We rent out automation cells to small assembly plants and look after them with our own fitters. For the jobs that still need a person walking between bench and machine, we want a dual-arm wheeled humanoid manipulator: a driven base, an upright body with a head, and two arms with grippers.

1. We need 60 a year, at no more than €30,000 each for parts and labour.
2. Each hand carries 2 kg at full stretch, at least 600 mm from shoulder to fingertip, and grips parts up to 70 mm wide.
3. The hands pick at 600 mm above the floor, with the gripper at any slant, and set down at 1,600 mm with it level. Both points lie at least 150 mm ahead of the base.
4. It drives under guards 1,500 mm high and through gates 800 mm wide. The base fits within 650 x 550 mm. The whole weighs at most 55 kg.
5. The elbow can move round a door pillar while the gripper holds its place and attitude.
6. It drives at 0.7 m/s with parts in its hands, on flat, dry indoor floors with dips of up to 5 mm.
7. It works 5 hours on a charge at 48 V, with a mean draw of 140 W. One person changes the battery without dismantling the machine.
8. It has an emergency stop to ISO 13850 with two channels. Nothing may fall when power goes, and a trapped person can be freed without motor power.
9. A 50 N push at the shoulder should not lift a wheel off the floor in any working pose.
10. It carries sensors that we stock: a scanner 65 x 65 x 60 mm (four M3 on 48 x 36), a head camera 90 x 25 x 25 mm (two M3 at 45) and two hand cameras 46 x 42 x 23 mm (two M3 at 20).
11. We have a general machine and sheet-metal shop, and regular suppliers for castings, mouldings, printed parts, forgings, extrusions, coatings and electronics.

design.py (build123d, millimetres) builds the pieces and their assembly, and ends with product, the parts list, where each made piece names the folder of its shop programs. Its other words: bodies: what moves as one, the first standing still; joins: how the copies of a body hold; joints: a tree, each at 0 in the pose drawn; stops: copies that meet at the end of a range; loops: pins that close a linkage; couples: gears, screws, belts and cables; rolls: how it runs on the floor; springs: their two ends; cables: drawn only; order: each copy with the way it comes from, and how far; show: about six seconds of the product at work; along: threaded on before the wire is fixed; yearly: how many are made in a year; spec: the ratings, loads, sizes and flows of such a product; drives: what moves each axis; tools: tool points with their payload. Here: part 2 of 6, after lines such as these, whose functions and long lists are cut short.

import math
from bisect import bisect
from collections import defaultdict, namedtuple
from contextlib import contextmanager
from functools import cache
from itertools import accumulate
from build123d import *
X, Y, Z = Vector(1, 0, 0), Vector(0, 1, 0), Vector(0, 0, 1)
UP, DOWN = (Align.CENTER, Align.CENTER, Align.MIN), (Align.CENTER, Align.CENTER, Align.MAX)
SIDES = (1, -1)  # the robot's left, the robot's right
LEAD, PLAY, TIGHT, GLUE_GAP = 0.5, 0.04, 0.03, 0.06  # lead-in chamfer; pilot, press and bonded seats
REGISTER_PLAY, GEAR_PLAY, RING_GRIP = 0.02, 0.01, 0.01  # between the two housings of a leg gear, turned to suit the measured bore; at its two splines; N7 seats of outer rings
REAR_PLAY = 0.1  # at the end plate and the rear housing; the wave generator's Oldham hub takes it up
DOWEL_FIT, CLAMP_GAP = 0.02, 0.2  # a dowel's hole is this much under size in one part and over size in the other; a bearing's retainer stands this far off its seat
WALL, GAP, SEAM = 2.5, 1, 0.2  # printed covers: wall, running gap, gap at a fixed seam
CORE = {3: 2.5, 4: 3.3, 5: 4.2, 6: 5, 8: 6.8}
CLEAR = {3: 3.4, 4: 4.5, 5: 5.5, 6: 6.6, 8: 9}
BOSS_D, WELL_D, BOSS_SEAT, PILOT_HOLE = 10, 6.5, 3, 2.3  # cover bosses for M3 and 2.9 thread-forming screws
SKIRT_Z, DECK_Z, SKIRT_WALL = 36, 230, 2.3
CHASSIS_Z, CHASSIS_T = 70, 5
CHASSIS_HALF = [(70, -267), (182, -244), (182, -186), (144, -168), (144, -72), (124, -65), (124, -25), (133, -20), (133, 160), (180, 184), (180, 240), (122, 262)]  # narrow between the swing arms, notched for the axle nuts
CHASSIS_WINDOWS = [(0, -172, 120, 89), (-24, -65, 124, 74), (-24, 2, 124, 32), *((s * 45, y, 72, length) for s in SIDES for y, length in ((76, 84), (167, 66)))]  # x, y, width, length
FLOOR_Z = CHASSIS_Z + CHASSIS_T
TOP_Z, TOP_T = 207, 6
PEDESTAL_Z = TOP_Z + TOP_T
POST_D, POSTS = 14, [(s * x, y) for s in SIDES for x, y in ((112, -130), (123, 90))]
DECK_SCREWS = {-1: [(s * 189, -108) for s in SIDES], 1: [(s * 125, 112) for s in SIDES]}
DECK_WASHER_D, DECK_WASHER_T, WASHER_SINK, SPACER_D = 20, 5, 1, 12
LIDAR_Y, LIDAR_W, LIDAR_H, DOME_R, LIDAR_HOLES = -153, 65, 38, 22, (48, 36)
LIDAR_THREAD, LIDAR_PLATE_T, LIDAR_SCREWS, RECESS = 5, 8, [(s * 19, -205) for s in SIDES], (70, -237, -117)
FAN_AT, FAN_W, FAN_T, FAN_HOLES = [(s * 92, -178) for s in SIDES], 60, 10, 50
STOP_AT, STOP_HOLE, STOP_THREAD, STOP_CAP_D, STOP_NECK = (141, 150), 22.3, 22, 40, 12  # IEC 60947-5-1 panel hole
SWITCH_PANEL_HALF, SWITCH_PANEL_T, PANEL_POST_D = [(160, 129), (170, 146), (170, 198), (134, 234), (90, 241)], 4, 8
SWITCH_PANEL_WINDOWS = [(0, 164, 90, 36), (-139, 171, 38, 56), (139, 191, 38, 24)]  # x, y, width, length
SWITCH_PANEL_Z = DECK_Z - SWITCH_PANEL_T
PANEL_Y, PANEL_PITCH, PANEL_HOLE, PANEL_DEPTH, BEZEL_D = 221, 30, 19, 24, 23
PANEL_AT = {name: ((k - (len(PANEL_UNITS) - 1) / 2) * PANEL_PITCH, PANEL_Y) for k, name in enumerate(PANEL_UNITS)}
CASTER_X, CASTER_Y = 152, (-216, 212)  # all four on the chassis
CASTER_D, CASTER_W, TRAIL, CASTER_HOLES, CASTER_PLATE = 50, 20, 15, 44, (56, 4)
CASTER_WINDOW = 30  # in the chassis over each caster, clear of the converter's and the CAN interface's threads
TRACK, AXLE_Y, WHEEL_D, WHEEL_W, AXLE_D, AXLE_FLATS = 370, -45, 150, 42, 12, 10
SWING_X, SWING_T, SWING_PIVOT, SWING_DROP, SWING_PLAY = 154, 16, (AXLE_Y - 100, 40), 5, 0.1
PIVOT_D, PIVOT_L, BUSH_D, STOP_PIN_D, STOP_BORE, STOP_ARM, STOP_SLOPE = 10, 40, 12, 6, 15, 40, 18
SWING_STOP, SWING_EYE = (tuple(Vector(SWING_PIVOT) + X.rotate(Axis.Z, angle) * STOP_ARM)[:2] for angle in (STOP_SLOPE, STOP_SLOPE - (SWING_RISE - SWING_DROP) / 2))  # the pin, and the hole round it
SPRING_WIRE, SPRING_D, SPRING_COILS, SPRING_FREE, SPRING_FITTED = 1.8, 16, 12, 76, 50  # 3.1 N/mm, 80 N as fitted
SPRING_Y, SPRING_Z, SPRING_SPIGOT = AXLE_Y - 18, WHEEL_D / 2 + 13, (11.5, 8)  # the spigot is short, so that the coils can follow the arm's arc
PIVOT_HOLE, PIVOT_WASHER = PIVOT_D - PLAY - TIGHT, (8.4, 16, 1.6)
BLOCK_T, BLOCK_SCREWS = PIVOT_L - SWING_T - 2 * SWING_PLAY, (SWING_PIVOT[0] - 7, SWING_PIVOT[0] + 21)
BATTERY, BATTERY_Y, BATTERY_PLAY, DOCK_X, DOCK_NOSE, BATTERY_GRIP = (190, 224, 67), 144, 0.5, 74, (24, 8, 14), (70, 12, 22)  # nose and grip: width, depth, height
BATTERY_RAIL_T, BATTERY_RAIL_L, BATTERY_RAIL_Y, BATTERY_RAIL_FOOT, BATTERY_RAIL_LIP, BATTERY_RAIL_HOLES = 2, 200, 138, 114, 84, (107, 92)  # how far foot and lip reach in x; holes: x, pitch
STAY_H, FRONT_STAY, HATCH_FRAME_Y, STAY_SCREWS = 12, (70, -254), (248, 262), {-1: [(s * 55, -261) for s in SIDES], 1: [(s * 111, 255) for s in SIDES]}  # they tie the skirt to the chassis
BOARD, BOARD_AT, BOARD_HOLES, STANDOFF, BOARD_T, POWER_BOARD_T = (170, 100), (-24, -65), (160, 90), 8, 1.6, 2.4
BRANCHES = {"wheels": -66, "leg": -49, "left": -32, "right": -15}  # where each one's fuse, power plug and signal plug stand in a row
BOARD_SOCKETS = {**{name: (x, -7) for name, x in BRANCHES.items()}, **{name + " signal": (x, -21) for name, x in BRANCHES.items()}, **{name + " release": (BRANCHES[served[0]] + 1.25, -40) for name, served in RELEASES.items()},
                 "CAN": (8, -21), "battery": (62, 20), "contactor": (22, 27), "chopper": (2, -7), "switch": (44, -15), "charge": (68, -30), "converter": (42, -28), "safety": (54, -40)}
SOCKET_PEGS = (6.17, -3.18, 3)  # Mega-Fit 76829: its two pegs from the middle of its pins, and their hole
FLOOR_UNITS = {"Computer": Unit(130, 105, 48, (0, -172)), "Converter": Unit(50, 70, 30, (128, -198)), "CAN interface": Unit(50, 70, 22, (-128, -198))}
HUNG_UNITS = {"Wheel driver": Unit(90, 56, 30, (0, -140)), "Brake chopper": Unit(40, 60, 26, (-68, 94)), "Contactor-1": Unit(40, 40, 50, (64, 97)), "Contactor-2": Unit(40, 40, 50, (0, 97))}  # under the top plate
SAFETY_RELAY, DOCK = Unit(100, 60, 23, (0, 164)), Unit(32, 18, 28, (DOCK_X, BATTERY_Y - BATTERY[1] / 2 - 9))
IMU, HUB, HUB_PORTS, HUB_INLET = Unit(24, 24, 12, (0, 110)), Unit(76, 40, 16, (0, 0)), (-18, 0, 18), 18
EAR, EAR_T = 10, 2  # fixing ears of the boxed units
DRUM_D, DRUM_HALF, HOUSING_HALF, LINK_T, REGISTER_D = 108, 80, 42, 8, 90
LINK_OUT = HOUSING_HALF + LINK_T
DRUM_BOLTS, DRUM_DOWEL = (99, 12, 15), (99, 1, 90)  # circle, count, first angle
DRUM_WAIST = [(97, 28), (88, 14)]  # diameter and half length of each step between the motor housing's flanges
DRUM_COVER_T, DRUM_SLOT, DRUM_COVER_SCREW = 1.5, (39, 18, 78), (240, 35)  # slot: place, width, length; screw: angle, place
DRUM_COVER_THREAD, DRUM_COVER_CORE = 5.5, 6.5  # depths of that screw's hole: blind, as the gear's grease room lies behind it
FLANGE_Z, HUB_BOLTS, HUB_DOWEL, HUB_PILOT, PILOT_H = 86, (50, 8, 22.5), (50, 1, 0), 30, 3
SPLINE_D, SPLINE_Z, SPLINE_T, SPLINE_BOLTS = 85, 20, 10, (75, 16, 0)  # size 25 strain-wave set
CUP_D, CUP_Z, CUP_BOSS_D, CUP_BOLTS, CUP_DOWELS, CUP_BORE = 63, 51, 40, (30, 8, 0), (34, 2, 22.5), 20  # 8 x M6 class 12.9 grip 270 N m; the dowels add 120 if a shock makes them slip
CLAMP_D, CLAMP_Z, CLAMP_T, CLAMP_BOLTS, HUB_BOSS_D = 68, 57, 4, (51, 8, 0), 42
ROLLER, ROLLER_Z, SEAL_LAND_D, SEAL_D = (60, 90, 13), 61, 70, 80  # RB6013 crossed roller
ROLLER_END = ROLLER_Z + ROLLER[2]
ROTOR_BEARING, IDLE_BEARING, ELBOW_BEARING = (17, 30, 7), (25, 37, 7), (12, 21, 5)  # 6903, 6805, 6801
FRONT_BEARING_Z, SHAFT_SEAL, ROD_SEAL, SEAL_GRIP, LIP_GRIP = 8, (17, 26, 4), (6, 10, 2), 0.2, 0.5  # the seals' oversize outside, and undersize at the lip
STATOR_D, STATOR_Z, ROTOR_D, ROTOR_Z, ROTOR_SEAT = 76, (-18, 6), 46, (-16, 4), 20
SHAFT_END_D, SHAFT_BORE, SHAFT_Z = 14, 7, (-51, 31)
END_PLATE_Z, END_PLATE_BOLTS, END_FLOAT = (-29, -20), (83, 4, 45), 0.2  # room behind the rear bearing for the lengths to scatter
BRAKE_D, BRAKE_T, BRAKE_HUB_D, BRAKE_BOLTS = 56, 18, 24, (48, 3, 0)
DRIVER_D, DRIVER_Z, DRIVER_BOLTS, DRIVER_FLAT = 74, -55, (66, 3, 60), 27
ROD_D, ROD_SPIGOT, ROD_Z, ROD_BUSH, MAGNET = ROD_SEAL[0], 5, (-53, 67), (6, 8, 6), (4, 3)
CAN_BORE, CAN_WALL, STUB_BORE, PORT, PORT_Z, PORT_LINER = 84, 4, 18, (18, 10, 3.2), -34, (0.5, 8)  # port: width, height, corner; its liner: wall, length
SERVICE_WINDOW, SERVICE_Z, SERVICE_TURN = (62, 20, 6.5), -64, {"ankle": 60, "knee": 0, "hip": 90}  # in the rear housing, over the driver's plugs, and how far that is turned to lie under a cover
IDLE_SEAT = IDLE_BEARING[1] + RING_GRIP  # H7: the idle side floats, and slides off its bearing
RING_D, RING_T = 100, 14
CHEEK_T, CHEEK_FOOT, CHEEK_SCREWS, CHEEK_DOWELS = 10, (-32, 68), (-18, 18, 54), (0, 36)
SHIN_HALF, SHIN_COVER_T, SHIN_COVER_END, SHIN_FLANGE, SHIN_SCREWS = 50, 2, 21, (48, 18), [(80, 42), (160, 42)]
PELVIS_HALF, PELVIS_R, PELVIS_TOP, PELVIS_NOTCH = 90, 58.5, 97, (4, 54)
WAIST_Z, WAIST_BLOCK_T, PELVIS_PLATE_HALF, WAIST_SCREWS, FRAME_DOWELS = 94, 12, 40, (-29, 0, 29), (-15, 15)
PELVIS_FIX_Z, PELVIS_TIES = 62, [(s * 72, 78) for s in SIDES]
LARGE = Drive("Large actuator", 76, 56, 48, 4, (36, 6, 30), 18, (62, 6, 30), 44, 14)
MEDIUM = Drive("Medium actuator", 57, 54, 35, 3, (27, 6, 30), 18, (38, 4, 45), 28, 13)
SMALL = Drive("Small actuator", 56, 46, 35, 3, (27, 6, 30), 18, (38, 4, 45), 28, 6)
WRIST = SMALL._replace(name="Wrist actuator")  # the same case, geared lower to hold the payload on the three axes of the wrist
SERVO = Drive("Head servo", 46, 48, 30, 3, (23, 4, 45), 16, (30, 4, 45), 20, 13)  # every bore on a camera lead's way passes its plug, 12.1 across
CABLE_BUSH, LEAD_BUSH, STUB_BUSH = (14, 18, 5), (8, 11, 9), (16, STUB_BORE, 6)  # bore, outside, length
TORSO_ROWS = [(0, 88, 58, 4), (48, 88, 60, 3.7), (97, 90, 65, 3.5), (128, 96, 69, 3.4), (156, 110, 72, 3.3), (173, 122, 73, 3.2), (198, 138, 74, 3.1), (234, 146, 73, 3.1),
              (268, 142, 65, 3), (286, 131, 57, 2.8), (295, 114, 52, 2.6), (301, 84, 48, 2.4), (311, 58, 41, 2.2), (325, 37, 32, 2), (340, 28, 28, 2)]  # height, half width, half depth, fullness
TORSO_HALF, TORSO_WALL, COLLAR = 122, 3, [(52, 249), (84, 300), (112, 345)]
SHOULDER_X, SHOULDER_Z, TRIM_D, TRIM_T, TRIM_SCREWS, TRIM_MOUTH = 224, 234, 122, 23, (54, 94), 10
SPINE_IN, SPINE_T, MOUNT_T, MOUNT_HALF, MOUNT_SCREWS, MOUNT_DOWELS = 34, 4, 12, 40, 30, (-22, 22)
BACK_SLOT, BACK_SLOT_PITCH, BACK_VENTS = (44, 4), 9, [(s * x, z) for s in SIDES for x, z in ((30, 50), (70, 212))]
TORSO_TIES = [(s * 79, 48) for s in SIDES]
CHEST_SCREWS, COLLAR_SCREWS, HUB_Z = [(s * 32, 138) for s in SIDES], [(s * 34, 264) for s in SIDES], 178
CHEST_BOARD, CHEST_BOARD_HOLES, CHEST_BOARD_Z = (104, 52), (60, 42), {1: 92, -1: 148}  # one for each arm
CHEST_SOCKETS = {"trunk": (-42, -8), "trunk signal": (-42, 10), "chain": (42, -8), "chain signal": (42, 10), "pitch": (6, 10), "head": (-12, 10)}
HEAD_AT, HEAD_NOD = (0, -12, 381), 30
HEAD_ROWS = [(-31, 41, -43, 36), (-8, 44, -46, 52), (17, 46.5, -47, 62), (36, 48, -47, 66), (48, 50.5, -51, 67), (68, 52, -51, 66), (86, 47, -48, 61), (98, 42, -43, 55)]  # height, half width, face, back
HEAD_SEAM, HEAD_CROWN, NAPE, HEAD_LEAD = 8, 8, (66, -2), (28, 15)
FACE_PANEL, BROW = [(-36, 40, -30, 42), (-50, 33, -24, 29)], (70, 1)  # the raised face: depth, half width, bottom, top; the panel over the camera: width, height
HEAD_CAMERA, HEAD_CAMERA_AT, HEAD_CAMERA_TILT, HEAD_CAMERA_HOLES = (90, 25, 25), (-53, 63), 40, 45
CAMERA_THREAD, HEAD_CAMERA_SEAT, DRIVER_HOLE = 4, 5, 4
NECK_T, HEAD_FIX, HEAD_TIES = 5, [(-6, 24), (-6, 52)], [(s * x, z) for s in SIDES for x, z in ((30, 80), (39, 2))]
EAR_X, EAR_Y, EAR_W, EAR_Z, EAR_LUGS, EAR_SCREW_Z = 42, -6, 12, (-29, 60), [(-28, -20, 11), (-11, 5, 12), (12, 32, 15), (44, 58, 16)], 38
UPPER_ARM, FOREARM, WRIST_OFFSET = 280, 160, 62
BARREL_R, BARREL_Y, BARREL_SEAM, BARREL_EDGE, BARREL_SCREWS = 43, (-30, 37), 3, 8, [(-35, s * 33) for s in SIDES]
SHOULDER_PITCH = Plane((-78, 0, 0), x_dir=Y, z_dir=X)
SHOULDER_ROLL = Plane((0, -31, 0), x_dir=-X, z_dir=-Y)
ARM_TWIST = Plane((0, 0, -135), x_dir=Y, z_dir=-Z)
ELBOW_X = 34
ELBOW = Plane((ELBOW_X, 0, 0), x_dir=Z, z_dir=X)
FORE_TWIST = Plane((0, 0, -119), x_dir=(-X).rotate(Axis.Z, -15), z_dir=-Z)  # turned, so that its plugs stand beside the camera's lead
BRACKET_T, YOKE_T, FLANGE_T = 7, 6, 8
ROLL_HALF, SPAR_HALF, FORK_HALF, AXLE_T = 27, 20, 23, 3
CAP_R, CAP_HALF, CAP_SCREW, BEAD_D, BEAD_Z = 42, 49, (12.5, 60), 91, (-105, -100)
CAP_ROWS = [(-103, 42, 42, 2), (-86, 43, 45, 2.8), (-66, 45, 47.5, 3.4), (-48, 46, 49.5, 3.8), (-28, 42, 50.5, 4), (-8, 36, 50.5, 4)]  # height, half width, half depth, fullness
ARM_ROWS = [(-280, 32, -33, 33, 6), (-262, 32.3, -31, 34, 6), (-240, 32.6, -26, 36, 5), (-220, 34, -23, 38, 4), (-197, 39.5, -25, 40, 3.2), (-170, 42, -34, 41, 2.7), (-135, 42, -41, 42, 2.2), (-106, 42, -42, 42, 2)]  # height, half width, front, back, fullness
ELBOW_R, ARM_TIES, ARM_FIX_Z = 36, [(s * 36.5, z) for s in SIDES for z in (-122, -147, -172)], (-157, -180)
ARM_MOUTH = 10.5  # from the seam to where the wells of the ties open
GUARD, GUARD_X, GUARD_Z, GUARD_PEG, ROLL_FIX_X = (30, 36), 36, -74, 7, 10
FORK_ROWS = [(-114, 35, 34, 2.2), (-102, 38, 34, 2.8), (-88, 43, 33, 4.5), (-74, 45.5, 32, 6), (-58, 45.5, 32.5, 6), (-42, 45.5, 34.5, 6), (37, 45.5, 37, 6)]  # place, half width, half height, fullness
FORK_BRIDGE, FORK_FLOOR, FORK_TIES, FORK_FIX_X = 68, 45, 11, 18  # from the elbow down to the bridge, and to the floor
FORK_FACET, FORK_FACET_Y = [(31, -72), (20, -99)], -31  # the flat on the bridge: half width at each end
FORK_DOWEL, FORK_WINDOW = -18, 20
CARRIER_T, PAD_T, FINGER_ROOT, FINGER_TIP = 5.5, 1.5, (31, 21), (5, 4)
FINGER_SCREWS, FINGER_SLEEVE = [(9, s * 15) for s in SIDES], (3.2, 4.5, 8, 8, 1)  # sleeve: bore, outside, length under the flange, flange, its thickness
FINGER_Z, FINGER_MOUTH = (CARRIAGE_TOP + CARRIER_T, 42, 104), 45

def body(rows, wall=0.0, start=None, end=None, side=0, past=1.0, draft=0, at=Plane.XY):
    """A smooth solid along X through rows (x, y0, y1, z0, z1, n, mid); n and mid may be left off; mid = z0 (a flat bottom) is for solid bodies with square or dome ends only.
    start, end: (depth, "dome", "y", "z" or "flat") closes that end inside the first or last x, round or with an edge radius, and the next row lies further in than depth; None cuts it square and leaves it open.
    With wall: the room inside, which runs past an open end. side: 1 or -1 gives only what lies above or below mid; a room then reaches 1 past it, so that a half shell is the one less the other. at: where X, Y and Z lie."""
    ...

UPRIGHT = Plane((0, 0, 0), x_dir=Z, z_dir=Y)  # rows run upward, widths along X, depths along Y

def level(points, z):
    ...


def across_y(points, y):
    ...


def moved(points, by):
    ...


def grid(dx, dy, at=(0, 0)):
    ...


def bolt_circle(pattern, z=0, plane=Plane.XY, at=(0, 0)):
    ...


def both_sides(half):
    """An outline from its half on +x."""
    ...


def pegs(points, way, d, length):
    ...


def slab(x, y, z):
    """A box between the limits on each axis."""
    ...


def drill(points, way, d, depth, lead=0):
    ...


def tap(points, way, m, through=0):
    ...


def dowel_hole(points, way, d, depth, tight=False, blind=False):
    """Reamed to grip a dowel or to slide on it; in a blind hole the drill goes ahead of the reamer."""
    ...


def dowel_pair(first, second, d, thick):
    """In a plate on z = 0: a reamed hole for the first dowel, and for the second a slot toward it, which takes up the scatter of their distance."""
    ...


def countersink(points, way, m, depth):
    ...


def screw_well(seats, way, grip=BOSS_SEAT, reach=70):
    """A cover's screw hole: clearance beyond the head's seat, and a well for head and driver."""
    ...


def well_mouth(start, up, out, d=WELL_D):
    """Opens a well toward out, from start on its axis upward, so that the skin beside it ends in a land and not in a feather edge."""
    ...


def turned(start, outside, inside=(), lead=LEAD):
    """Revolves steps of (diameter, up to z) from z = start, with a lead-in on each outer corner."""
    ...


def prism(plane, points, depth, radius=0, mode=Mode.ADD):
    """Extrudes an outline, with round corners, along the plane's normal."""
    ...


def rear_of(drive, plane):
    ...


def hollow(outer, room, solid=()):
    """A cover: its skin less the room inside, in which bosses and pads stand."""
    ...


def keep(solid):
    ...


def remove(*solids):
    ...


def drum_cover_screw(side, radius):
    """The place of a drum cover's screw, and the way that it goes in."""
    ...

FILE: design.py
def drum_cover(side):
    """Half of the sleeve round the ankle or the knee, open toward the shin; with its screw out it springs off the drum, and bares the service window."""
    outer, (at, width, length) = DRUM_D / 2 + DRUM_COVER_T, DRUM_SLOT
    with BuildPart() as part:
        with BuildSketch(Plane.XY.offset(side * SEAM)):
            Circle(outer)
            Circle(DRUM_D / 2, mode=Mode.SUBTRACT)
            Rectangle(DRUM_D, 2 * (SHIN_HALF + SEAM), align=(Align.MIN, Align.CENTER), mode=Mode.SUBTRACT)
            with Locations((SHIN_COVER_END - 2, 0)):
                Rectangle(DRUM_D, 2 * DRUM_D, align=(Align.MIN, Align.CENTER), mode=Mode.SUBTRACT)
        extrude(amount=side * (DRUM_HALF - SEAM))
        drill(*drum_cover_screw(side, outer), CLEAR[3], 2 * DRUM_COVER_T)
        if side > 0:
            with BuildSketch(Plane.YZ) as slot:
                with Locations((0, at)):
                    SlotOverall(length, width)
            extrude(slot.sketch, DRUM_D, dir=-X, mode=Mode.SUBTRACT)
    return part.part


def make_drum_cover():
    return drum_cover(-1)


def make_slotted_drum_cover():
    return drum_cover(1)


@cache
def pelvis_body(inset=0):
    with BuildPart() as skin:
        with BuildSketch(Plane.YZ):
            Circle(PELVIS_R - inset)
            Rectangle(2 * (PELVIS_R - inset), PELVIS_TOP - inset, align=(Align.CENTER, Align.MIN))
        extrude(amount=PELVIS_HALF - inset, both=True)
        fillet([e for e in skin.edges() if abs(e.center().X) > PELVIS_HALF - inset - 1 and e.center().Z < PELVIS_TOP - inset - 1], 5 - inset)
    return skin.part.solid()


def pelvis_fixings(y):
    return across_y([(s * (HOUSING_HALF + LINK_T / 2), PELVIS_FIX_Z) for s in SIDES], y)


def pelvis_cover(end):
    bosses = pegs(across_y(PELVIS_TIES, -70), Y, BOSS_D, 140) + pegs(pelvis_fixings(PELVIS_PLATE_HALF), Y, BOSS_D, 30)
    with BuildPart() as part:
        hollow(pelvis_body(), pelvis_body(WALL), bosses)
        keep(slab((-100, 100), (0, end * 70), (-70, 100)))
        drill([(-100, 0, 0)], X, RING_D + 2 * GAP, 200)
        drill([(0, 0, PELVIS_TOP)], -Z, LARGE.d + 2 * GAP, 5)
        remove(slab(PELVIS_NOTCH, (-16, 40), (-70, -30)))
        if end > 0:
            screw_well(across_y(PELVIS_TIES, BOSS_SEAT) + pelvis_fixings(PELVIS_PLATE_HALF + BOSS_SEAT), -Y)
        else:
            drill(across_y(PELVIS_TIES, 0), -Y, PILOT_HOLE, 9)
    return part.part


def make_pelvis_front():
    return pelvis_cover(-1)


def make_pelvis_back():
    return pelvis_cover(1)


# ================================================================ covers of torso and head
@cache
def torso_body(wall=0, end=0):
    return body([(z, -w, w, -d, d, n, 0) for z, w, d, n in TORSO_ROWS], wall, side=end, at=UPRIGHT)


def collar_zone(grow=0):
    (x, z), *rest = COLLAR
    with BuildPart() as zone:
        prism(Plane.XZ.offset(-100), both_sides([(x + grow, z - grow), *((a + grow, b) for a, b in rest)]), 200, 4)
    return zone.part.solid()


def trim_screws(side, x):
    return [Vector(side * x, y, z) for y, z in grid(*TRIM_SCREWS, (0, SHOULDER_Z))]


def torso_shell(end):
    plate = SPINE_IN + SPINE_T
    flanks = [slab((s * (TORSO_HALF - TORSO_WALL), s * 200), (-100, 100), (0, 400)) for s in SIDES]
    bosses = pegs(across_y(CHEST_SCREWS, end * plate), Y * end, BOSS_D, 50) + [p for s in SIDES for p in pegs(trim_screws(s, TORSO_HALF - 10), X * s, BOSS_D, 10)]
    bosses += pegs(across_y(TORSO_TIES, -2 * end), Y * end, BOSS_D, 60)
    with BuildPart() as part:
        hollow(torso_body(0, end), torso_body(TORSO_WALL, end), flanks + bosses)
        keep(slab((-TORSO_HALF, TORSO_HALF), (-100, 100), (-1, 400)))
        remove(collar_zone(SEAM))
        drill([(-150, 0, SHOULDER_Z)], X, LARGE.d + 2 * GAP, 300)
        screw_well(across_y(CHEST_SCREWS, end * (plate + 4)), -Y * end, 4)
        for s in SIDES:
            drill(trim_screws(s, TORSO_HALF), -X * s, PILOT_HOLE, 10)
        if end > 0:  # air comes in over the waist drive and leaves behind the shoulder drives
            with BuildSketch(Plane.XZ.offset(-plate)) as slots:
                with Locations(*BACK_VENTS):
                    with GridLocations(0, BACK_SLOT_PITCH, 1, 4):
                        SlotOverall(*BACK_SLOT)
            extrude(slots.sketch, 50, dir=Y, mode=Mode.SUBTRACT)
            drill(across_y(TORSO_TIES, 0), Y, PILOT_HOLE, 9)
        else:
            screw_well(across_y(TORSO_TIES, -BOSS_SEAT), Y)
    return part.part


def make_chest():
    return torso_shell(-1)


def make_back():
    return torso_shell(1)


def make_collar():
    plate = SPINE_IN + SPINE_T
    with BuildPart() as part:
        hollow(torso_body() & collar_zone(), torso_body(TORSO_WALL), pegs(across_y(COLLAR_SCREWS, plate), Y, BOSS_D, 50))
        screw_well(across_y(COLLAR_SCREWS, plate + 4), -Y, 4)
    return part.part


def make_shoulder_ring():
    seats = level(grid(*TRIM_SCREWS), BOSS_SEAT)  # their wells notch the rim
    with BuildPart() as part:
        Cone(TRIM_D / 2, TRIM_D / 2 - 6, TRIM_T, align=UP)
        fillet(part.edges().group_by(Axis.Z)[-1], 5)
        remove(Solid.make_cone(TRIM_D / 2 - 3, TRIM_D / 2 - 9, TRIM_T - 3).cut(*pegs(moved(seats, -Z * BOSS_SEAT), Z, BOSS_D, TRIM_T)))
        drill([(0, 0, 0)], Z, LARGE.d + 2 * GAP, TRIM_T)
        screw_well(seats, -Z)
        for x, y in grid(*TRIM_SCREWS):
            well_mouth((x, y, TRIM_MOUTH), Z, Vector(x, y).normalized())
    return part.part


@cache
def head_body(wall=0, end=0):
    with BuildPart() as skin:
        add(body([(z, -w, w, face, back, 5, HEAD_SEAM) for z, w, face, back in HEAD_ROWS], wall, side=end, at=UPRIGHT))
        if wall:
            split(bisect_by=Plane.XY.offset(HEAD_ROWS[-1][0] - wall), keep=Keep.BOTTOM)
        fillet(skin.faces().sort_by(Axis.Z)[-1].edges().sort_by(SortBy.LENGTH)[-1], HEAD_CROWN - wall)
    return skin.part.solid()


def camera_plane(y, z, tilt):
    return Plane((0, y, z), x_dir=X, z_dir=(0, -math.cos(math.radians(tilt)), -math.sin(math.radians(tilt))))


HEAD_CAMERA_PLANE = camera_plane(*HEAD_CAMERA_AT, HEAD_CAMERA_TILT)


def head_camera_pocket(grow, floor):
    width, height, depth = HEAD_CAMERA
    with BuildPart() as pocket:
        with BuildSketch(HEAD_CAMERA_PLANE.offset(-depth / 2 - floor)):
            RectangleRounded(width + 2 * grow, height + 2 * grow, 9 + grow)
        extrude(amount=2 * depth)
    return pocket.part.solid()


def head_camera_screws():
    return bolt_circle((HEAD_CAMERA_HOLES, 2, 0), -HEAD_CAMERA[2] / 2 - HEAD_CAMERA_SEAT, HEAD_CAMERA_PLANE)


def head_fixings(x):
    return [Vector(x, y, z) for y, z in HEAD_FIX]


def face_panel(inset=0):
    """The flat face, bevelled to the cheeks, the chin and the brow."""
    with BuildPart() as panel:
        for y, half, low, high in FACE_PANEL:
            with BuildSketch(Plane.XZ.offset(-y - inset)):
                with Locations((0, (low + high) / 2)):
                    RectangleRounded(2 * (half - inset), high - low - 2 * inset, 6 - inset)
        loft(ruled=True)
    return panel.part.solid()


def collar_sweep():
    """The room that the collar's neck takes under the chin, as the head turns while it looks fully down."""
    (low, wide, *_), (high, narrow, *_) = TORSO_ROWS[-2:]
    return Rot(X=-HEAD_NOD) * Pos(Z * low - Vector(HEAD_AT)) * Solid.make_cone(wide + GAP, narrow + GAP, high - low)


def make_face_shell():
    plate = SERVO.length / 2 + NECK_T
    pads = [slab((s * (EAR_X - 8), s * 60), (EAR_Y - EAR_W / 2 - 2, EAR_Y + EAR_W / 2 + 2), (EAR_Z[0] - 2, EAR_Z[1] + 2)) for s in SIDES]
    bosses = pegs(head_fixings(plate), X, BOSS_D, 8) + pegs(across_y(HEAD_TIES, HEAD_SEAM + 2), -Y, BOSS_D - 1, 70)
    with BuildPart() as part:
        brow = Pos(0, -BROW[1], BROW[1]) * head_body(0, -1) & slab((-BROW[0] / 2, BROW[0] / 2), (-70, 0), (HEAD_CAMERA_AT[1] + 10, 120))
        hollow([head_body(0, -1), face_panel(), brow], head_body(WALL, -1).fuse(face_panel(WALL)), [head_camera_pocket(WALL, HEAD_CAMERA_SEAT), *pads, *bosses])
        remove(head_camera_pocket(0.3, 0))
        remove(collar_sweep())  # in the lip under the chin
        remove(Location(HEAD_CAMERA_PLANE) * slab((-60, -40), (-6, 6), (-8, 30)))  # way for the plug
        drill(head_camera_screws(), HEAD_CAMERA_PLANE.z_dir, CLEAR[3], HEAD_CAMERA_SEAT)
        drill(head_camera_screws(), -HEAD_CAMERA_PLANE.z_dir, DRIVER_HOLE, 50)  # for the key, through the crown
        for s in SIDES:
            remove(slab((s * EAR_X, s * 60), (EAR_Y - EAR_W / 2 - SEAM, EAR_Y + EAR_W / 2 + SEAM), (EAR_Z[0] - SEAM, EAR_Z[1] + SEAM)))
            drill([(s * EAR_X, EAR_Y, EAR_SCREW_Z)], -X * s, PILOT_HOLE, 8)
        screw_well(head_fixings(plate + BOSS_SEAT), -X)
        drill(across_y(HEAD_TIES, HEAD_SEAM), -Y, PILOT_HOLE, 9)
    return part.part


def make_skull_shell():
    width, top = NAPE
    with BuildPart() as part:
        hollow(head_body(0, 1), head_body(WALL, 1), pegs(across_y(HEAD_TIES, HEAD_SEAM - 2), Y, BOSS_D - 1, 70))
        remove(slab((-width / 2, width / 2), (HEAD_SEAM + 4, 80), (-40, top)))  # room for the neck
        screw_well(across_y(HEAD_TIES, HEAD_SEAM + BOSS_SEAT), -Y)
        with BuildSketch(Plane.YZ.offset(-60)) as notch:  # open to the seam, so that the shell goes on over the camera's lead
            SlotCenterPoint((HEAD_SEAM, HEAD_LEAD[1]), HEAD_LEAD, 6)
        extrude(notch.sketch, 30, dir=X, mode=Mode.SUBTRACT)
    return part.part


def make_ear():
    with BuildPart() as part:
        add(slab((0, BOSS_SEAT), (-EAR_W / 2, EAR_W / 2), EAR_Z))
        for low, high, proud in EAR_LUGS:
            add(slab((0, proud), (-EAR_W / 2, EAR_W / 2), (low, high)))
        fillet([e for e in part.edges().filter_by(Axis.Y) if e.center().X > 10], 3)
        drill([(0, 0, EAR_SCREW_Z)], X, CLEAR[3], BOSS_SEAT)
    return part.part


# ================================================================ covers of the arm
@cache
def barrel_body(inset=0):
    front, rear = BARREL_Y
    start = -SHOULDER_PITCH.origin.X
    with BuildPart() as skin:
        with BuildSketch(Plane.XZ.offset(inset - rear)):
            Circle(BARREL_R - inset)
            Rectangle(start + inset, 2 * (BARREL_R - inset), align=(Align.MAX, Align.CENTER))
        extrude(amount=rear - front - 2 * inset)
        fillet([e for e in skin.edges() if e.center().X > 1 - start and abs(abs(e.center().Y - (front + rear) / 2) - (rear - front) / 2 + inset) < 0.1], BARREL_EDGE - inset)
    return skin.part.solid()


def barrel_cover(end):
    plate = rear_of(LARGE, SHOULDER_ROLL).origin.Y
    bosses = pegs(across_y(BARREL_SCREWS, plate + BRACKET_T), Y, BOSS_D, 10) if end > 0 else pegs(across_y(BARREL_SCREWS, plate), -Y, BOSS_D - 2, 54)
    with BuildPart() as part:
        hollow(barrel_body(), barrel_body(WALL))
        keep(slab((-100, 100), (BARREL_SEAM + end * SEAM, end * 50), (-50, 50)))
        add([b & barrel_body() for b in bosses])
        drill([(0, 0, 0)], Y * end, LARGE.d + GAP if end < 0 else LARGE.d + 2 * GAP, 50)
        if end > 0:
            screw_well(across_y(BARREL_SCREWS, plate + BRACKET_T + 2), -Y, 2)
        else:
            drill(across_y(BARREL_SCREWS, plate), -Y, PILOT_HOLE, 9)
    return part.part


def make_barrel_front():
    return barrel_cover(-1)


def make_barrel_back():
    return barrel_cover(1)


@cache
def cap_body(wall, end):
    """Round cap over the roll axis, and the neck that runs down from it to the bead."""
    with BuildPart() as skin:
        with BuildSketch(Plane.XZ.offset(end * bool(wall))):
            Circle(CAP_R - wall)
        extrude(amount=CAP_HALF - wall + bool(wall), dir=Y * end)
        fillet(skin.edges().group_by(Axis.Y)[-1 if end > 0 else 0], 4.5 - wall)
        add(body([(z, -w, w, -d, d, n, 0) for z, w, d, n in CAP_ROWS], wall, side=end, past=4, at=UPRIGHT))
        remove(slab((-60, 60), (end * (CAP_HALF - wall), end * 60), (-110, 50)))
    return skin.part.solid()


def barrel_sweep(grow=0):
    """What the barrel passes through between the two caps."""
    floor, (front, rear) = BARREL_R + 1.5 + grow, BARREL_Y
    with BuildPart() as sweep:
        prism(Plane.XZ.offset(-rear - 0.8), both_sides([(0, -floor), (60, -floor - 13), (60, 60)]), rear - front + 1.6)
    return sweep.part.solid()


def cap_screws(side, y):
    radius, angle = CAP_SCREW
    return [Vector(s * side * radius * math.cos(math.radians(angle)), y, s * radius * math.sin(math.radians(angle))) for s in SIDES]


ROLL_PLATE_Z = rear_of(MEDIUM, ARM_TWIST).origin.Z + BRACKET_T / 2
ROLL_FACE_Y = SHOULDER_ROLL.origin.Y - BRACKET_T


def roll_fixings(y):
    return across_y([(s * ROLL_FIX_X, ROLL_PLATE_Z) for s in SIDES], y)


def cap_cover(end):
    """Front or back half on the left arm; the guard sits on the inner side."""
    width, height = GUARD
    bosses = pegs(roll_fixings(ROLL_HALF), Y, BOSS_D - 1, 30) if end > 0 else pegs(cap_screws(1, ROLL_FACE_Y), -Y, BOSS_D - 1, 20)
    pad = slab((-60, 2 - GUARD_X), (-width / 2 - 2, width / 2 + 2), (GUARD_Z - height / 2 - 2, GUARD_Z + height / 2 + 2))
    with BuildPart() as part:
        add(cap_body(0, end))
        with BuildPart(mode=Mode.PRIVATE) as bead:
            turned(BEAD_Z[0], [(BEAD_D, BEAD_Z[1])], lead=1.2)
        add(bead.part & slab((-60, 60), (0, end * 60), (-110, 0)))
        remove(cap_body(WALL, end).cut(barrel_sweep(2), pad, *bosses))
        between = slab((-ROLL_HALF - 0.5, ROLL_HALF + 0.5), (SHOULDER_ROLL.origin.Y, 0), (-60, -40))  # behind the bracket, the floor under the barrel belongs to the back half
        if end > 0:
            add(barrel_sweep(2) & between)
        else:
            remove(between)
        remove(barrel_sweep())
        remove(slab((-60, -GUARD_X), (-width / 2 - SEAM, width / 2 + SEAM), (GUARD_Z - height / 2 - SEAM, GUARD_Z + height / 2 + SEAM)))
        drill([(-GUARD_X, 0, ROLL_PLATE_Z)], X, GUARD_PEG + 2 * SEAM, 3)
        drill([rear_of(MEDIUM, ARM_TWIST).offset(-SEAM).origin], -Z, MEDIUM.d + GAP, 5)
        screw_well(roll_fixings(ROLL_HALF + BOSS_SEAT) if end > 0 else cap_screws(1, ROLL_FACE_Y - BOSS_SEAT), -Y * end)
    return part.part


@cache
def make_left_cap_front():
    return cap_cover(-1)


@cache
def make_left_cap_back():
    return cap_cover(1)


def make_right_cap_front():
    return mirror(make_left_cap_front(), Plane.YZ)


def make_right_cap_back():
    return mirror(make_left_cap_back(), Plane.YZ)


def make_socket_guard():
    width, height = GUARD
    centre = (0, ROLL_PLATE_Z - GUARD_Z)
    with BuildPart() as part:
        Box(width, height, 9, align=UP)
        chamfer(part.edges().group_by(Axis.Z)[-1], 3)
        add(pegs(level([centre], 0), -Z, GUARD_PEG, GUARD_X - ROLL_HALF))
        screw_well(level([centre], BOSS_SEAT), -Z, GUARD_X - ROLL_HALF + BOSS_SEAT)
    return part.part


@cache
def arm_body(wall, end):
    with BuildPart() as skin:
        with BuildSketch(Plane.YZ):
            with Locations((0, -UPPER_ARM)):
                Circle(ELBOW_R - wall)
        extrude(amount=ELBOW_X - GAP - wall, both=True)
        keep(slab((-50, 50), (-end * bool(wall), end * 50), (-400, 0)))
        add(body([(z, -w, w, front, back, n, 0) for z, w, front, back, n in ARM_ROWS], wall, side=end, at=UPRIGHT))
    return skin.part.solid()


SPAR_X = rear_of(MEDIUM, ELBOW).origin.X


def arm_fixing(y):
    return [Vector(SPAR_X - YOKE_T / 2, y, z) for z in ARM_FIX_Z]


def arm_cover(end):
    bosses = pegs(across_y(ARM_TIES, -2 * end), Y * end, BOSS_D - 1, 45) + pegs(arm_fixing(SPAR_HALF), Y, BOSS_D - 1, 30) * (end > 0)
    with BuildPart() as part:
        hollow(arm_body(0, end), arm_body(WALL, end), bosses)
        drill([(-40, 0, -UPPER_ARM)], X, MEDIUM.d + 2 * GAP, 80)
        for width, top in (((-50, 18), 34), ((-6, 10), 48)):  # the leads pass the elbow here
            remove(slab((-40, SPAR_X - YOKE_T - 2), width, (-UPPER_ARM - 50, top - UPPER_ARM)))
        if end < 0:
            screw_well(across_y(ARM_TIES, -BOSS_SEAT), Y)
            for start in across_y(ARM_TIES, -ARM_MOUTH):
                well_mouth(start, -Y, X * math.copysign(1, start.X))
        else:
            screw_well(arm_fixing(SPAR_HALF + BOSS_SEAT), -Y)
            drill(across_y(ARM_TIES, 0), Y, PILOT_HOLE, 9)
    return part.part


def make_arm_front():
    return arm_cover(-1)


def make_arm_back():
    return arm_cover(1)


FORK_Z = rear_of(SMALL, FORE_TWIST).origin.Z


def fork_fixings(y):
    return across_y([(s * FORK_FIX_X, FORK_Z + BRACKET_T / 2) for s in SIDES], y)


def make_fork_cover():
    cheek = ELBOW_X + YOKE_T
    with BuildPart() as part:
        add(body([(z, -w, w, -h, h, n, 0) for z, w, h, n in FORK_ROWS], end=(FORK_ROWS[-1][2], "y"), at=UPRIGHT))
        prism(Plane.XZ.offset(-FORK_FACET_Y), both_sides(FORK_FACET), 10, 3, Mode.SUBTRACT)
        remove(slab((-ELBOW_X - 0.5, ELBOW_X + 0.5), (-50, 0), (-FORK_BRIDGE, 50)))
        remove(slab((-ELBOW_X - 0.5, ELBOW_X + 0.5), (0, 50), (-FORK_FLOOR, 50)))
        remove(slab((-cheek - SEAM, cheek + SEAM), (-FORK_HALF - SEAM, FORK_HALF), (FORK_Z - SEAM, 50)))
        remove(slab((-cheek - 2, cheek + 2), (-17.5, 17.5), (FORK_Z - 1, 50)))  # passes the screw heads
        drill([(0, 0, 0)], -Z, SMALL.d + GAP, 130)
        remove(slab((-ELBOW_X - 1, -20), (-5.5, 9), (-130, 0)))  # lead channel
        remove(slab((-50, -20), (-5.5, 5.5), (-130, -82)))  # the leads leave it sideways, clear of the twist yoke
        remove(Location(rear_of(WRIST, FORE_TWIST)) * slab((0, 70), (-FORK_WINDOW / 2, FORK_WINDOW / 2), (-1, 60)))  # window for the twist drive's plugs
        screw_well(fork_fixings(FORK_HALF + BOSS_SEAT), -Y)
    return part.part


def make_finger():
    (root_x, root_y), (tip_x, tip_y), (base, knuckle, tip) = FINGER_ROOT, FINGER_TIP, FINGER_Z
    with BuildPart() as part:
        for z, x, y in ((base, root_x, root_y), (knuckle, root_x, root_y), (tip, tip_x, tip_y)):
            with BuildSketch(Plane.XY.offset(z)) as outline:
                with Locations((PAD_T, 0)):
                    Rectangle(x - PAD_T, 2 * y, align=(Align.MIN, Align.CENTER))
                chamfer(outline.vertices().group_by(Axis.X)[-1], y / 5)
        loft(ruled=True)
        _, sleeve_d, grip, flange_d, _ = FINGER_SLEEVE
        drill(level(FINGER_SCREWS, base), Z, sleeve_d + SEAM, grip)
        drill(level(FINGER_SCREWS, base + grip), Z, flange_d + 2 * SEAM, tip - base)
        for start in level(FINGER_SCREWS, FINGER_MOUTH):
            well_mouth(start, Z, Y * math.copysign(1, start.Y), flange_d + 2 * SEAM)
    return part.part


def make_finger_pad():
    (_, root_y), (_, tip_y), (_, knuckle, tip) = FINGER_ROOT, FINGER_TIP, FINGER_Z
    with BuildPart() as part:
        prism(Plane.XY, both_sides([(root_y - 1, knuckle), (tip_y - 0.5, tip)]), PAD_T, 1.5)
    return part.part


# ================================================================ chassis
def unit_screws(unit):
    """A boxed unit has a fixing ear at each end."""
    return [(unit.at[0] + s * (unit.length + EAR) / 2, unit.at[1]) for s in SIDES]


def caster_screws(side, y):
    return grid(CASTER_HOLES, CASTER_HOLES, (side * CASTER_X, y))


BLOCK_X = SWING_X - SWING_T / 2 - SWING_PLAY - BLOCK_T / 2


def block_screws(side):
    return [(side * BLOCK_X, y) for y in BLOCK_SCREWS]

def rail_holes(*rows):
    """In the feet of the battery rails: a screw at the front (-1), and a post of the switch panel in the middle (0) and at the rear (1)."""
    x, pitch = BATTERY_RAIL_HOLES
    return [(s * x, BATTERY_RAIL_Y + row * pitch) for s in SIDES for row in rows]


def ears_of(units):
    return [p for unit in units for p in unit_screws(unit)]


def make_chassis():
    with BuildPart() as part:
        with BuildSketch() as outline:
            Polygon(*both_sides(CHASSIS_HALF), align=None)
            fillet(outline.vertices(), 5)
            for x, y, width, length in CHASSIS_WINDOWS:
                with Locations((x, y)):
                    RectangleRounded(width, length, 10, mode=Mode.SUBTRACT)
            with Locations(*[(s * CASTER_X, y) for s in SIDES for y in CASTER_Y]):
                Circle(CASTER_WINDOW / 2, mode=Mode.SUBTRACT)
        extrude(amount=CHASSIS_T)
        drill(level(POSTS + block_screws(1) + block_screws(-1), 0), Z, CLEAR[6], CHASSIS_T)
        drill(level(rail_holes(0, 1) + STAY_SCREWS[1] + STAY_SCREWS[-1], 0), Z, CLEAR[4], CHASSIS_T)
        tap(level([p for s in SIDES for y in CASTER_Y for p in caster_screws(s, y)] + rail_holes(-1), 0), Z, 4, CHASSIS_T)
        tap(level(ears_of([*FLOOR_UNITS.values(), DOCK]) + grid(*BOARD_HOLES, BOARD_AT), 0), Z, 3, CHASSIS_T)
    return part.part


def under_cheeks(ys, sides=SIDES):
    return [(s * (FLANGE_Z + CHEEK_T / 2), y) for s in sides for y in ys]


SPRING_AT = [(s * SWING_X, SPRING_Y) for s in SIDES]


def fan_screws(at):
    return grid(FAN_HOLES, FAN_HOLES, at)[::3]


def make_top_plate():
    half = [(128, -216), (128, -146), (202, -118), (202, -98), (166, -76), (166, -53), (116, -36), (116, 60), (136, 78), (136, 124)]
    with BuildPart() as part:
        with BuildSketch() as outline:
            Polygon(*both_sides(half), align=None)
            fillet(outline.vertices(), 8)
            with Locations(*FAN_AT):
                Circle(FAN_W / 2 - 4, mode=Mode.SUBTRACT)
            for x, y, width, length in ((-13, -18, 106, 176), (0, LIDAR_Y - 12, 36, 50)):  # a hand reaches the fuses through the first; the wider side carries the ankle's torque
                with Locations((x, y)):
                    RectangleRounded(width, length, 12, mode=Mode.SUBTRACT)
        extrude(amount=TOP_T)
        drill(level(POSTS + SPRING_AT + under_cheeks(CHEEK_SCREWS), 0), Z, CLEAR[6], TOP_T)
        dowel_pair(*under_cheeks(CHEEK_DOWELS, [1]), 5, TOP_T)
        tap(level(DECK_SCREWS[1] + DECK_SCREWS[-1], 0), Z, 5, TOP_T)
        tap(level(LIDAR_SCREWS, 0), Z, 4, TOP_T)
        tap(level([p for at in FAN_AT for p in fan_screws(at)] + ears_of([IMU, *HUNG_UNITS.values()]), 0), Z, 3, TOP_T)
    return part.part


def make_post():
    length = TOP_Z - FLOOR_Z
    with BuildPart() as part:
        turned(0, [(POST_D, length)])
        tap([(0, 0, 0)], Z, 6)
        tap([(0, 0, length)], -Z, 6)
    return part.part


def make_panel_post():
    length = SWITCH_PANEL_Z - FLOOR_Z - BATTERY_RAIL_T
    with BuildPart() as part:
        turned(0, [(PANEL_POST_D, length)])
        tap([(0, 0, 0)], Z, 4)
        tap([(0, 0, length)], -Z, 4)
    return part.part


def make_switch_panel():
    with BuildPart() as part:
        with BuildSketch() as outline:
            Polygon(*both_sides(SWITCH_PANEL_HALF), align=None)
            fillet(outline.vertices(), 5)
            for x, y, width, length in SWITCH_PANEL_WINDOWS:
                with Locations((x, y)):
                    RectangleRounded(width, length, 10, mode=Mode.SUBTRACT)
        extrude(amount=SWITCH_PANEL_T)
        drill(level([STOP_AT], 0), Z, STOP_HOLE, SWITCH_PANEL_T)
        drill(level(PANEL_AT.values(), 0), Z, PANEL_HOLE + SEAM, SWITCH_PANEL_T)
        countersink(level(rail_holes(0, 1), SWITCH_PANEL_T), -Z, 4, SWITCH_PANEL_T)
        tap(level(unit_screws(SAFETY_RELAY), 0), Z, 3, SWITCH_PANEL_T)
    return part.part


def make_deck_spacer():
    length = DECK_Z - SKIRT_WALL - PEDESTAL_Z
    with BuildPart() as part:
        turned(0, [(SPACER_D, length)], [(CLEAR[5], length)], lead=0)
    return part.part


def make_deck_washer():
    with BuildPart() as part:
        Cylinder(DECK_WASHER_D / 2, DECK_WASHER_T, align=UP)
        chamfer(part.edges().group_by(Axis.Z)[-1], LEAD)
        countersink([(0, 0, DECK_WASHER_T)], -Z, 5, DECK_WASHER_T)
    return part.part


def make_lidar_plate():
    with BuildPart() as part:
        with BuildSketch() as outline:
            with Locations((0, LIDAR_W / 2)):
                Rectangle(LIDAR_W, LIDAR_W + 30, align=(Align.CENTER, Align.MAX))
            fillet(outline.vertices().group_by(Axis.Y)[0], 14)
            RectangleRounded(30, 44, 6, mode=Mode.SUBTRACT)
        extrude(amount=LIDAR_PLATE_T)
        countersink(level(grid(*LIDAR_HOLES), 0), Z, 3, LIDAR_PLATE_T)
        drill(level([(x, y - LIDAR_Y) for x, y in LIDAR_SCREWS], 0), Z, CLEAR[4], LIDAR_PLATE_T)
    return part.part


def make_pivot_block():
    """Hangs under the chassis, and lies in the YZ plane like the swing arm that it carries."""
    (py, pz), (sy, sz) = SWING_PIVOT, SWING_STOP
    with BuildPart() as part:
        prism(Plane.YZ.offset(-BLOCK_T / 2), [(py - 14, CHASSIS_Z), (py - 14, pz - 5), (py - 7, pz - 12), (py + 8, pz - 12), (sy + 9, sz - 6), (sy + 9, CHASSIS_Z)], BLOCK_T)
        drill([(BLOCK_T / 2, *SWING_PIVOT)], -X, PIVOT_HOLE, BLOCK_T)
        drill([(BLOCK_T / 2, *SWING_STOP)], -X, STOP_PIN_D - TIGHT, BLOCK_T)
        tap([(0, y, CHASSIS_Z) for y in BLOCK_SCREWS], -Z, 6)
    return part.part


def make_swing_arm():
    """From the pivot up to the wheel's axle; the spring stands on its back, round a screw's head."""
    (py, pz), (ey, ez), heel = SWING_PIVOT, SWING_EYE, WHEEL_D / 2 - 13
    with BuildPart() as part:
        with BuildSketch(Plane.YZ) as outline:
            Polygon((py - 12, pz - 12), (py + 6, pz - 12), (ey + 6, ez - 13), (AXLE_Y + 16, heel), (AXLE_Y + 16, SPRING_Z), (SPRING_Y - 12, SPRING_Z), (ey - 6, ez + 14), (py - 12, pz + 10), align=None)
            fillet(outline.vertices(), 9)
            with Locations((AXLE_Y, WHEEL_D / 2)):
                SlotOverall(17, AXLE_FLATS + 0.1, mode=Mode.SUBTRACT)
        extrude(amount=SWING_T / 2, both=True)
        drill([(SWING_T / 2, *SWING_PIVOT)], -X, BUSH_D, SWING_T, LEAD)
        drill([(SWING_T / 2, *SWING_EYE)], -X, STOP_BORE, SWING_T)
        tap([(0, SPRING_Y, SPRING_Z)], -Z, 6)
    return part.part


def make_wheel_spring():
    with BuildPart() as part:
        turned(0, [(SPRING_D, SPRING_FITTED)], [(SPRING_D - 2 * SPRING_WIRE, SPRING_FITTED)], lead=0)
    return part.part


def make_spring_seat():
    """Hangs under the top plate; its spigot guides the spring."""
    (d, guide), length = SPRING_SPIGOT, TOP_Z - SPRING_Z - SPRING_FITTED
    with BuildPart() as part:
        turned(-guide, [(d, 0), (SPRING_D, length)], lead=1)
        tap([(0, 0, length)], -Z, 6)
    return part.part


def make_battery_rail():
    """A Z along the battery: its lip holds the pack down, and its web stiffens the chassis out to the rear casters."""
    t, web, top, (x, pitch) = BATTERY_RAIL_T, BATTERY[0] / 2 + BATTERY_PLAY, BATTERY[2] + BATTERY_PLAY, BATTERY_RAIL_HOLES
    bends = {(web, 0): 2 * t, (web + t, t): t, (web + t, top + t): 2 * t, (web, top): t}
    with BuildPart() as part:
        with BuildSketch(Plane.XZ) as profile:
            Polygon((web, 0), (BATTERY_RAIL_FOOT, 0), (BATTERY_RAIL_FOOT, t), (web + t, t), (web + t, top + t), (BATTERY_RAIL_LIP, top + t), (BATTERY_RAIL_LIP, top), (web, top), align=None)
            for corner, radius in bends.items():
                fillet(profile.vertices().sort_by_distance(corner)[0], radius)
        extrude(amount=BATTERY_RAIL_L / 2, both=True)
        drill([(x, row * pitch, 0) for row in (-1, 0, 1)], Z, CLEAR[4], t)
    return part.part


def bare_board(size, thick, holes, power_sockets):
    with BuildPart() as part:
        with BuildSketch():
            Rectangle(*size)
            with Locations(*grid(*holes)):
                Circle(1.6, mode=Mode.SUBTRACT)
            with Locations(*[(x + s * SOCKET_PEGS[0], y + SOCKET_PEGS[1]) for x, y in power_sockets for s in SIDES]):
                Circle(SOCKET_PEGS[2] / 2, mode=Mode.SUBTRACT)
        extrude(amount=thick)
    return part.part


def make_power_board():
    return bare_board(BOARD, POWER_BOARD_T, BOARD_HOLES, [BOARD_SOCKETS[name] for name in BRANCHES])


def make_chest_board():
    return bare_board(CHEST_BOARD, BOARD_T, CHEST_BOARD_HOLES, [CHEST_SOCKETS[name] for name in ("trunk", "chain")])


# ================================================================ the leg joint, along z with its output on +z
def make_motor_housing():
    with BuildPart() as part:
        turned(-HOUSING_HALF, [(DRUM_D, HOUSING_HALF)],
               [(REGISTER_D, END_PLATE_Z[1]), (STATOR_D, STATOR_Z[1]), (STATOR_D - 10, FRONT_BEARING_Z), (ROTOR_BEARING[1] - RING_GRIP, FRONT_BEARING_Z + ROTOR_BEARING[2]),
                (SHAFT_SEAL[1], SPLINE_Z), (SPLINE_D, SPLINE_Z + 4), (REGISTER_D, HOUSING_HALF)])
        for d, half in DRUM_WAIST:
            with BuildSketch(Plane.XY) as waist:
                Circle(DRUM_D)
                Circle(d / 2, mode=Mode.SUBTRACT)
            extrude(waist.sketch, half, both=True, mode=Mode.SUBTRACT)
        for s in SIDES:
            tap(bolt_circle(DRUM_BOLTS, s * HOUSING_HALF), -Z * s, 4)
            dowel_hole(bolt_circle(DRUM_DOWEL, s * HOUSING_HALF), -Z * s, 4, 6, tight=True, blind=True)
            drill(*drum_cover_screw(s, DRUM_D / 2), 3, DRUM_COVER_THREAD)
            drill(*drum_cover_screw(s, DRUM_D / 2), CORE[3], DRUM_COVER_CORE)
        tap(bolt_circle(SPLINE_BOLTS, SPLINE_Z), -Z, 4)
        tap(bolt_circle(END_PLATE_BOLTS, END_PLATE_Z[1]), Z, 3)
        with BuildSketch(Plane.YZ.offset(DRUM_D / 2)):  # port for the harness
            with Locations((0, PORT_Z)):
                RectangleRounded(*PORT)
        extrude(amount=-12, mode=Mode.SUBTRACT)
    return part.part


def make_bearing_housing():
    face = ROLLER_END + 1 - CLAMP_GAP  # the seal ring lands on the bearing's split outer ring, not here
    with BuildPart() as part:
        turned(HOUSING_HALF - 4, [(REGISTER_D - REGISTER_PLAY, LINK_OUT), (DRUM_D, face)], [(REGISTER_D - 7, ROLLER_Z), (ROLLER[1] - RING_GRIP, face)])
        drill(bolt_circle(DRUM_BOLTS, LINK_OUT), Z, CLEAR[4], DRUM_HALF)
    return part.part


def make_seal_ring():
    with BuildPart() as part:
        turned(ROLLER_END, [(ROLLER[1] - PLAY, ROLLER_END + 1), (DRUM_D, DRUM_HALF)], [(SEAL_D, DRUM_HALF)])
        drill(bolt_circle(DRUM_BOLTS, DRUM_HALF), -Z, CLEAR[4], DRUM_HALF - ROLLER_END)
    return part.part


def make_output_hub():
    face = ROLLER_Z + CLAMP_GAP  # the clamp lands on the bearing's inner ring, not here
    with BuildPart() as part:
        turned(CUP_Z + 1, [(CUP_BORE - GEAR_PLAY, CLAMP_Z), (HUB_BOSS_D, face), (ROLLER[0] + RING_GRIP, ROLLER_END), (SEAL_LAND_D, FLANGE_Z), (HUB_PILOT - PLAY, FLANGE_Z + PILOT_H)])
        tap(bolt_circle(HUB_BOLTS, FLANGE_Z), -Z, 6)
        dowel_hole(bolt_circle(HUB_DOWEL, FLANGE_Z), -Z, 5, 8, tight=True, blind=True)
        tap(bolt_circle(CUP_BOLTS, CLAMP_Z), Z, 6)
        dowel_hole(bolt_circle(CUP_DOWELS, CLAMP_Z), Z, 4, 7, tight=True, blind=True)
        tap(bolt_circle(CLAMP_BOLTS, face), Z, 3)
        dowel_hole([(0, 0, CUP_Z + 1)], Z, ROD_SPIGOT, ROD_Z[1] - CUP_Z, tight=True, blind=True)
    return part.part


def make_bearing_clamp():
    with BuildPart() as part:
        with BuildSketch():
            Circle(CLAMP_D / 2)
            Circle(HUB_BOSS_D / 2 + SEAM, mode=Mode.SUBTRACT)
        extrude(amount=CLAMP_T)
        drill(bolt_circle(CLAMP_BOLTS), Z, CLEAR[3], CLAMP_T)
    return part.part


REAR_BEARING_Z, JOURNAL_D = END_PLATE_Z[1] - ROTOR_BEARING[2], ROTOR_BEARING[0] + RING_GRIP / 2


def make_rotor_shaft():
    with BuildPart() as part:
        turned(SHAFT_Z[0], [(SHAFT_END_D + TIGHT, END_PLATE_Z[0] - 2), (JOURNAL_D, END_PLATE_Z[1]), (ROTOR_SEAT - GLUE_GAP, ROTOR_Z[1]),
                            (ROTOR_SEAT + 4, ROTOR_Z[1] + 2.5), (ROTOR_SEAT, FRONT_BEARING_Z), (JOURNAL_D, SPLINE_Z + 1), (SHAFT_END_D + TIGHT, SHAFT_Z[1])],
               [(ROD_BUSH[1], SHAFT_Z[0] + ROD_BUSH[2]), (SHAFT_BORE, SHAFT_Z[1] - ROD_SEAL[2] - 0.5), (ROD_SEAL[1], SHAFT_Z[1])], lead=0.3)
    return part.part


def make_end_plate():
    back, front = END_PLATE_Z
    with BuildPart() as part:
        turned(back, [(REGISTER_D - REAR_PLAY, front)], [(ROTOR_BEARING[1] - 4, REAR_BEARING_Z - END_FLOAT), (ROTOR_BEARING[1] - RING_GRIP, front)])
        drill(bolt_circle(END_PLATE_BOLTS, back), Z, CLEAR[3], front - back)
        tap(bolt_circle(BRAKE_BOLTS, back) + bolt_circle(DRIVER_BOLTS, back), Z, 3, front - back)
        drill(bolt_circle((DRIVER_BOLTS[0], 6, 30), back), Z, LEAD_BUSH[1], front - back)  # motor leads
    return part.part


def rear_bolts(z):
    """The drum's circle."""
    return [p for p in bolt_circle(DRUM_BOLTS, z) if p.X > 0 or abs(p.Y) > SERVICE_WINDOW[0] / 2]


def make_rear_housing():
    stub = -FLANGE_Z - IDLE_BEARING[2]
    with BuildPart() as part:
        turned(stub, [(IDLE_BEARING[0] + RING_GRIP, -FLANGE_Z), (IDLE_BEARING[0] + 3, -DRUM_HALF), (DRUM_D, -LINK_OUT), (REGISTER_D - REAR_PLAY, -HOUSING_HALF + 3)],
               [(STUB_BORE, -DRUM_HALF + CAN_WALL), (CAN_BORE, -HOUSING_HALF + 3)])
        drill([(0, 0, -HOUSING_HALF + 3)], -Z, CAN_BORE, 2, 1.5)  # the trunks bend over this edge
        drill(rear_bolts(-DRUM_HALF), Z, CLEAR[4], DRUM_HALF - LINK_OUT)
        with BuildSketch(Plane.YZ):  # through it the driver is plugged, and the trunks are led from the port to the stub
            with Locations((0, SERVICE_Z)):
                RectangleRounded(*SERVICE_WINDOW)
        extrude(amount=-DRUM_D, mode=Mode.SUBTRACT)
    return part.part


def make_encoder_rod():
    """Pressed into the hub up to its shoulder, and led by a bush in the rotor shaft; the magnet lies flush in its chamfered tip."""
    with BuildPart() as part:
        turned(ROD_Z[0], [(ROD_D, CUP_Z + 1), (ROD_SPIGOT, ROD_Z[1])])
        drill([(0, 0, ROD_Z[0])], Z, MAGNET[0] + 0.05, MAGNET[1])
    return part.part


def make_output_ring():
    with BuildPart() as part:
        turned(0, [(RING_D, RING_T / 2 - 1), (RING_D - 8, RING_T - 1), (SEAL_LAND_D, RING_T), (HUB_PILOT - PLAY, RING_T + PILOT_H)], [(HUB_PILOT, PILOT_H + 1), (22, RING_T + PILOT_H)])
        drill(bolt_circle(HUB_BOLTS), Z, CLEAR[6], RING_T)
        dowel_hole(bolt_circle(HUB_DOWEL), Z, 5, RING_T)
        drill(bolt_circle((78, 12, 0)), Z, 12.5, RING_T)
    return part.part


def make_idle_ring():
    with BuildPart() as part:
        turned(0, [(SEAL_LAND_D, RING_T), (HUB_PILOT - PLAY, RING_T + PILOT_H)], [(IDLE_SEAT, IDLE_BEARING[2]), (31, IDLE_BEARING[2] + 1), (22, RING_T + PILOT_H)])
        tap(bolt_circle(HUB_BOLTS), Z, 6, RING_T)
    return part.part


# ================================================================ links of the leg: x along the link, z along the joints
def seat(x, d, thick):
    """A pilot bore with a lead-in on both faces."""
    drill([(x, 0, thick)], -Z, d, thick, LEAD)
    drill([(x, 0, 0)], Z, d, thick, LEAD)


def drum_seat(x, turn=0):
    circle, count, angle = DRUM_DOWEL
    seat(x, REGISTER_D, LINK_T)
    dowel_hole(bolt_circle((circle, count, angle + turn), at=(x, 0)), Z, 4, LINK_T)
    drill(bolt_circle(DRUM_BOLTS, at=(x, 0)), Z, CLEAR[4], LINK_T)
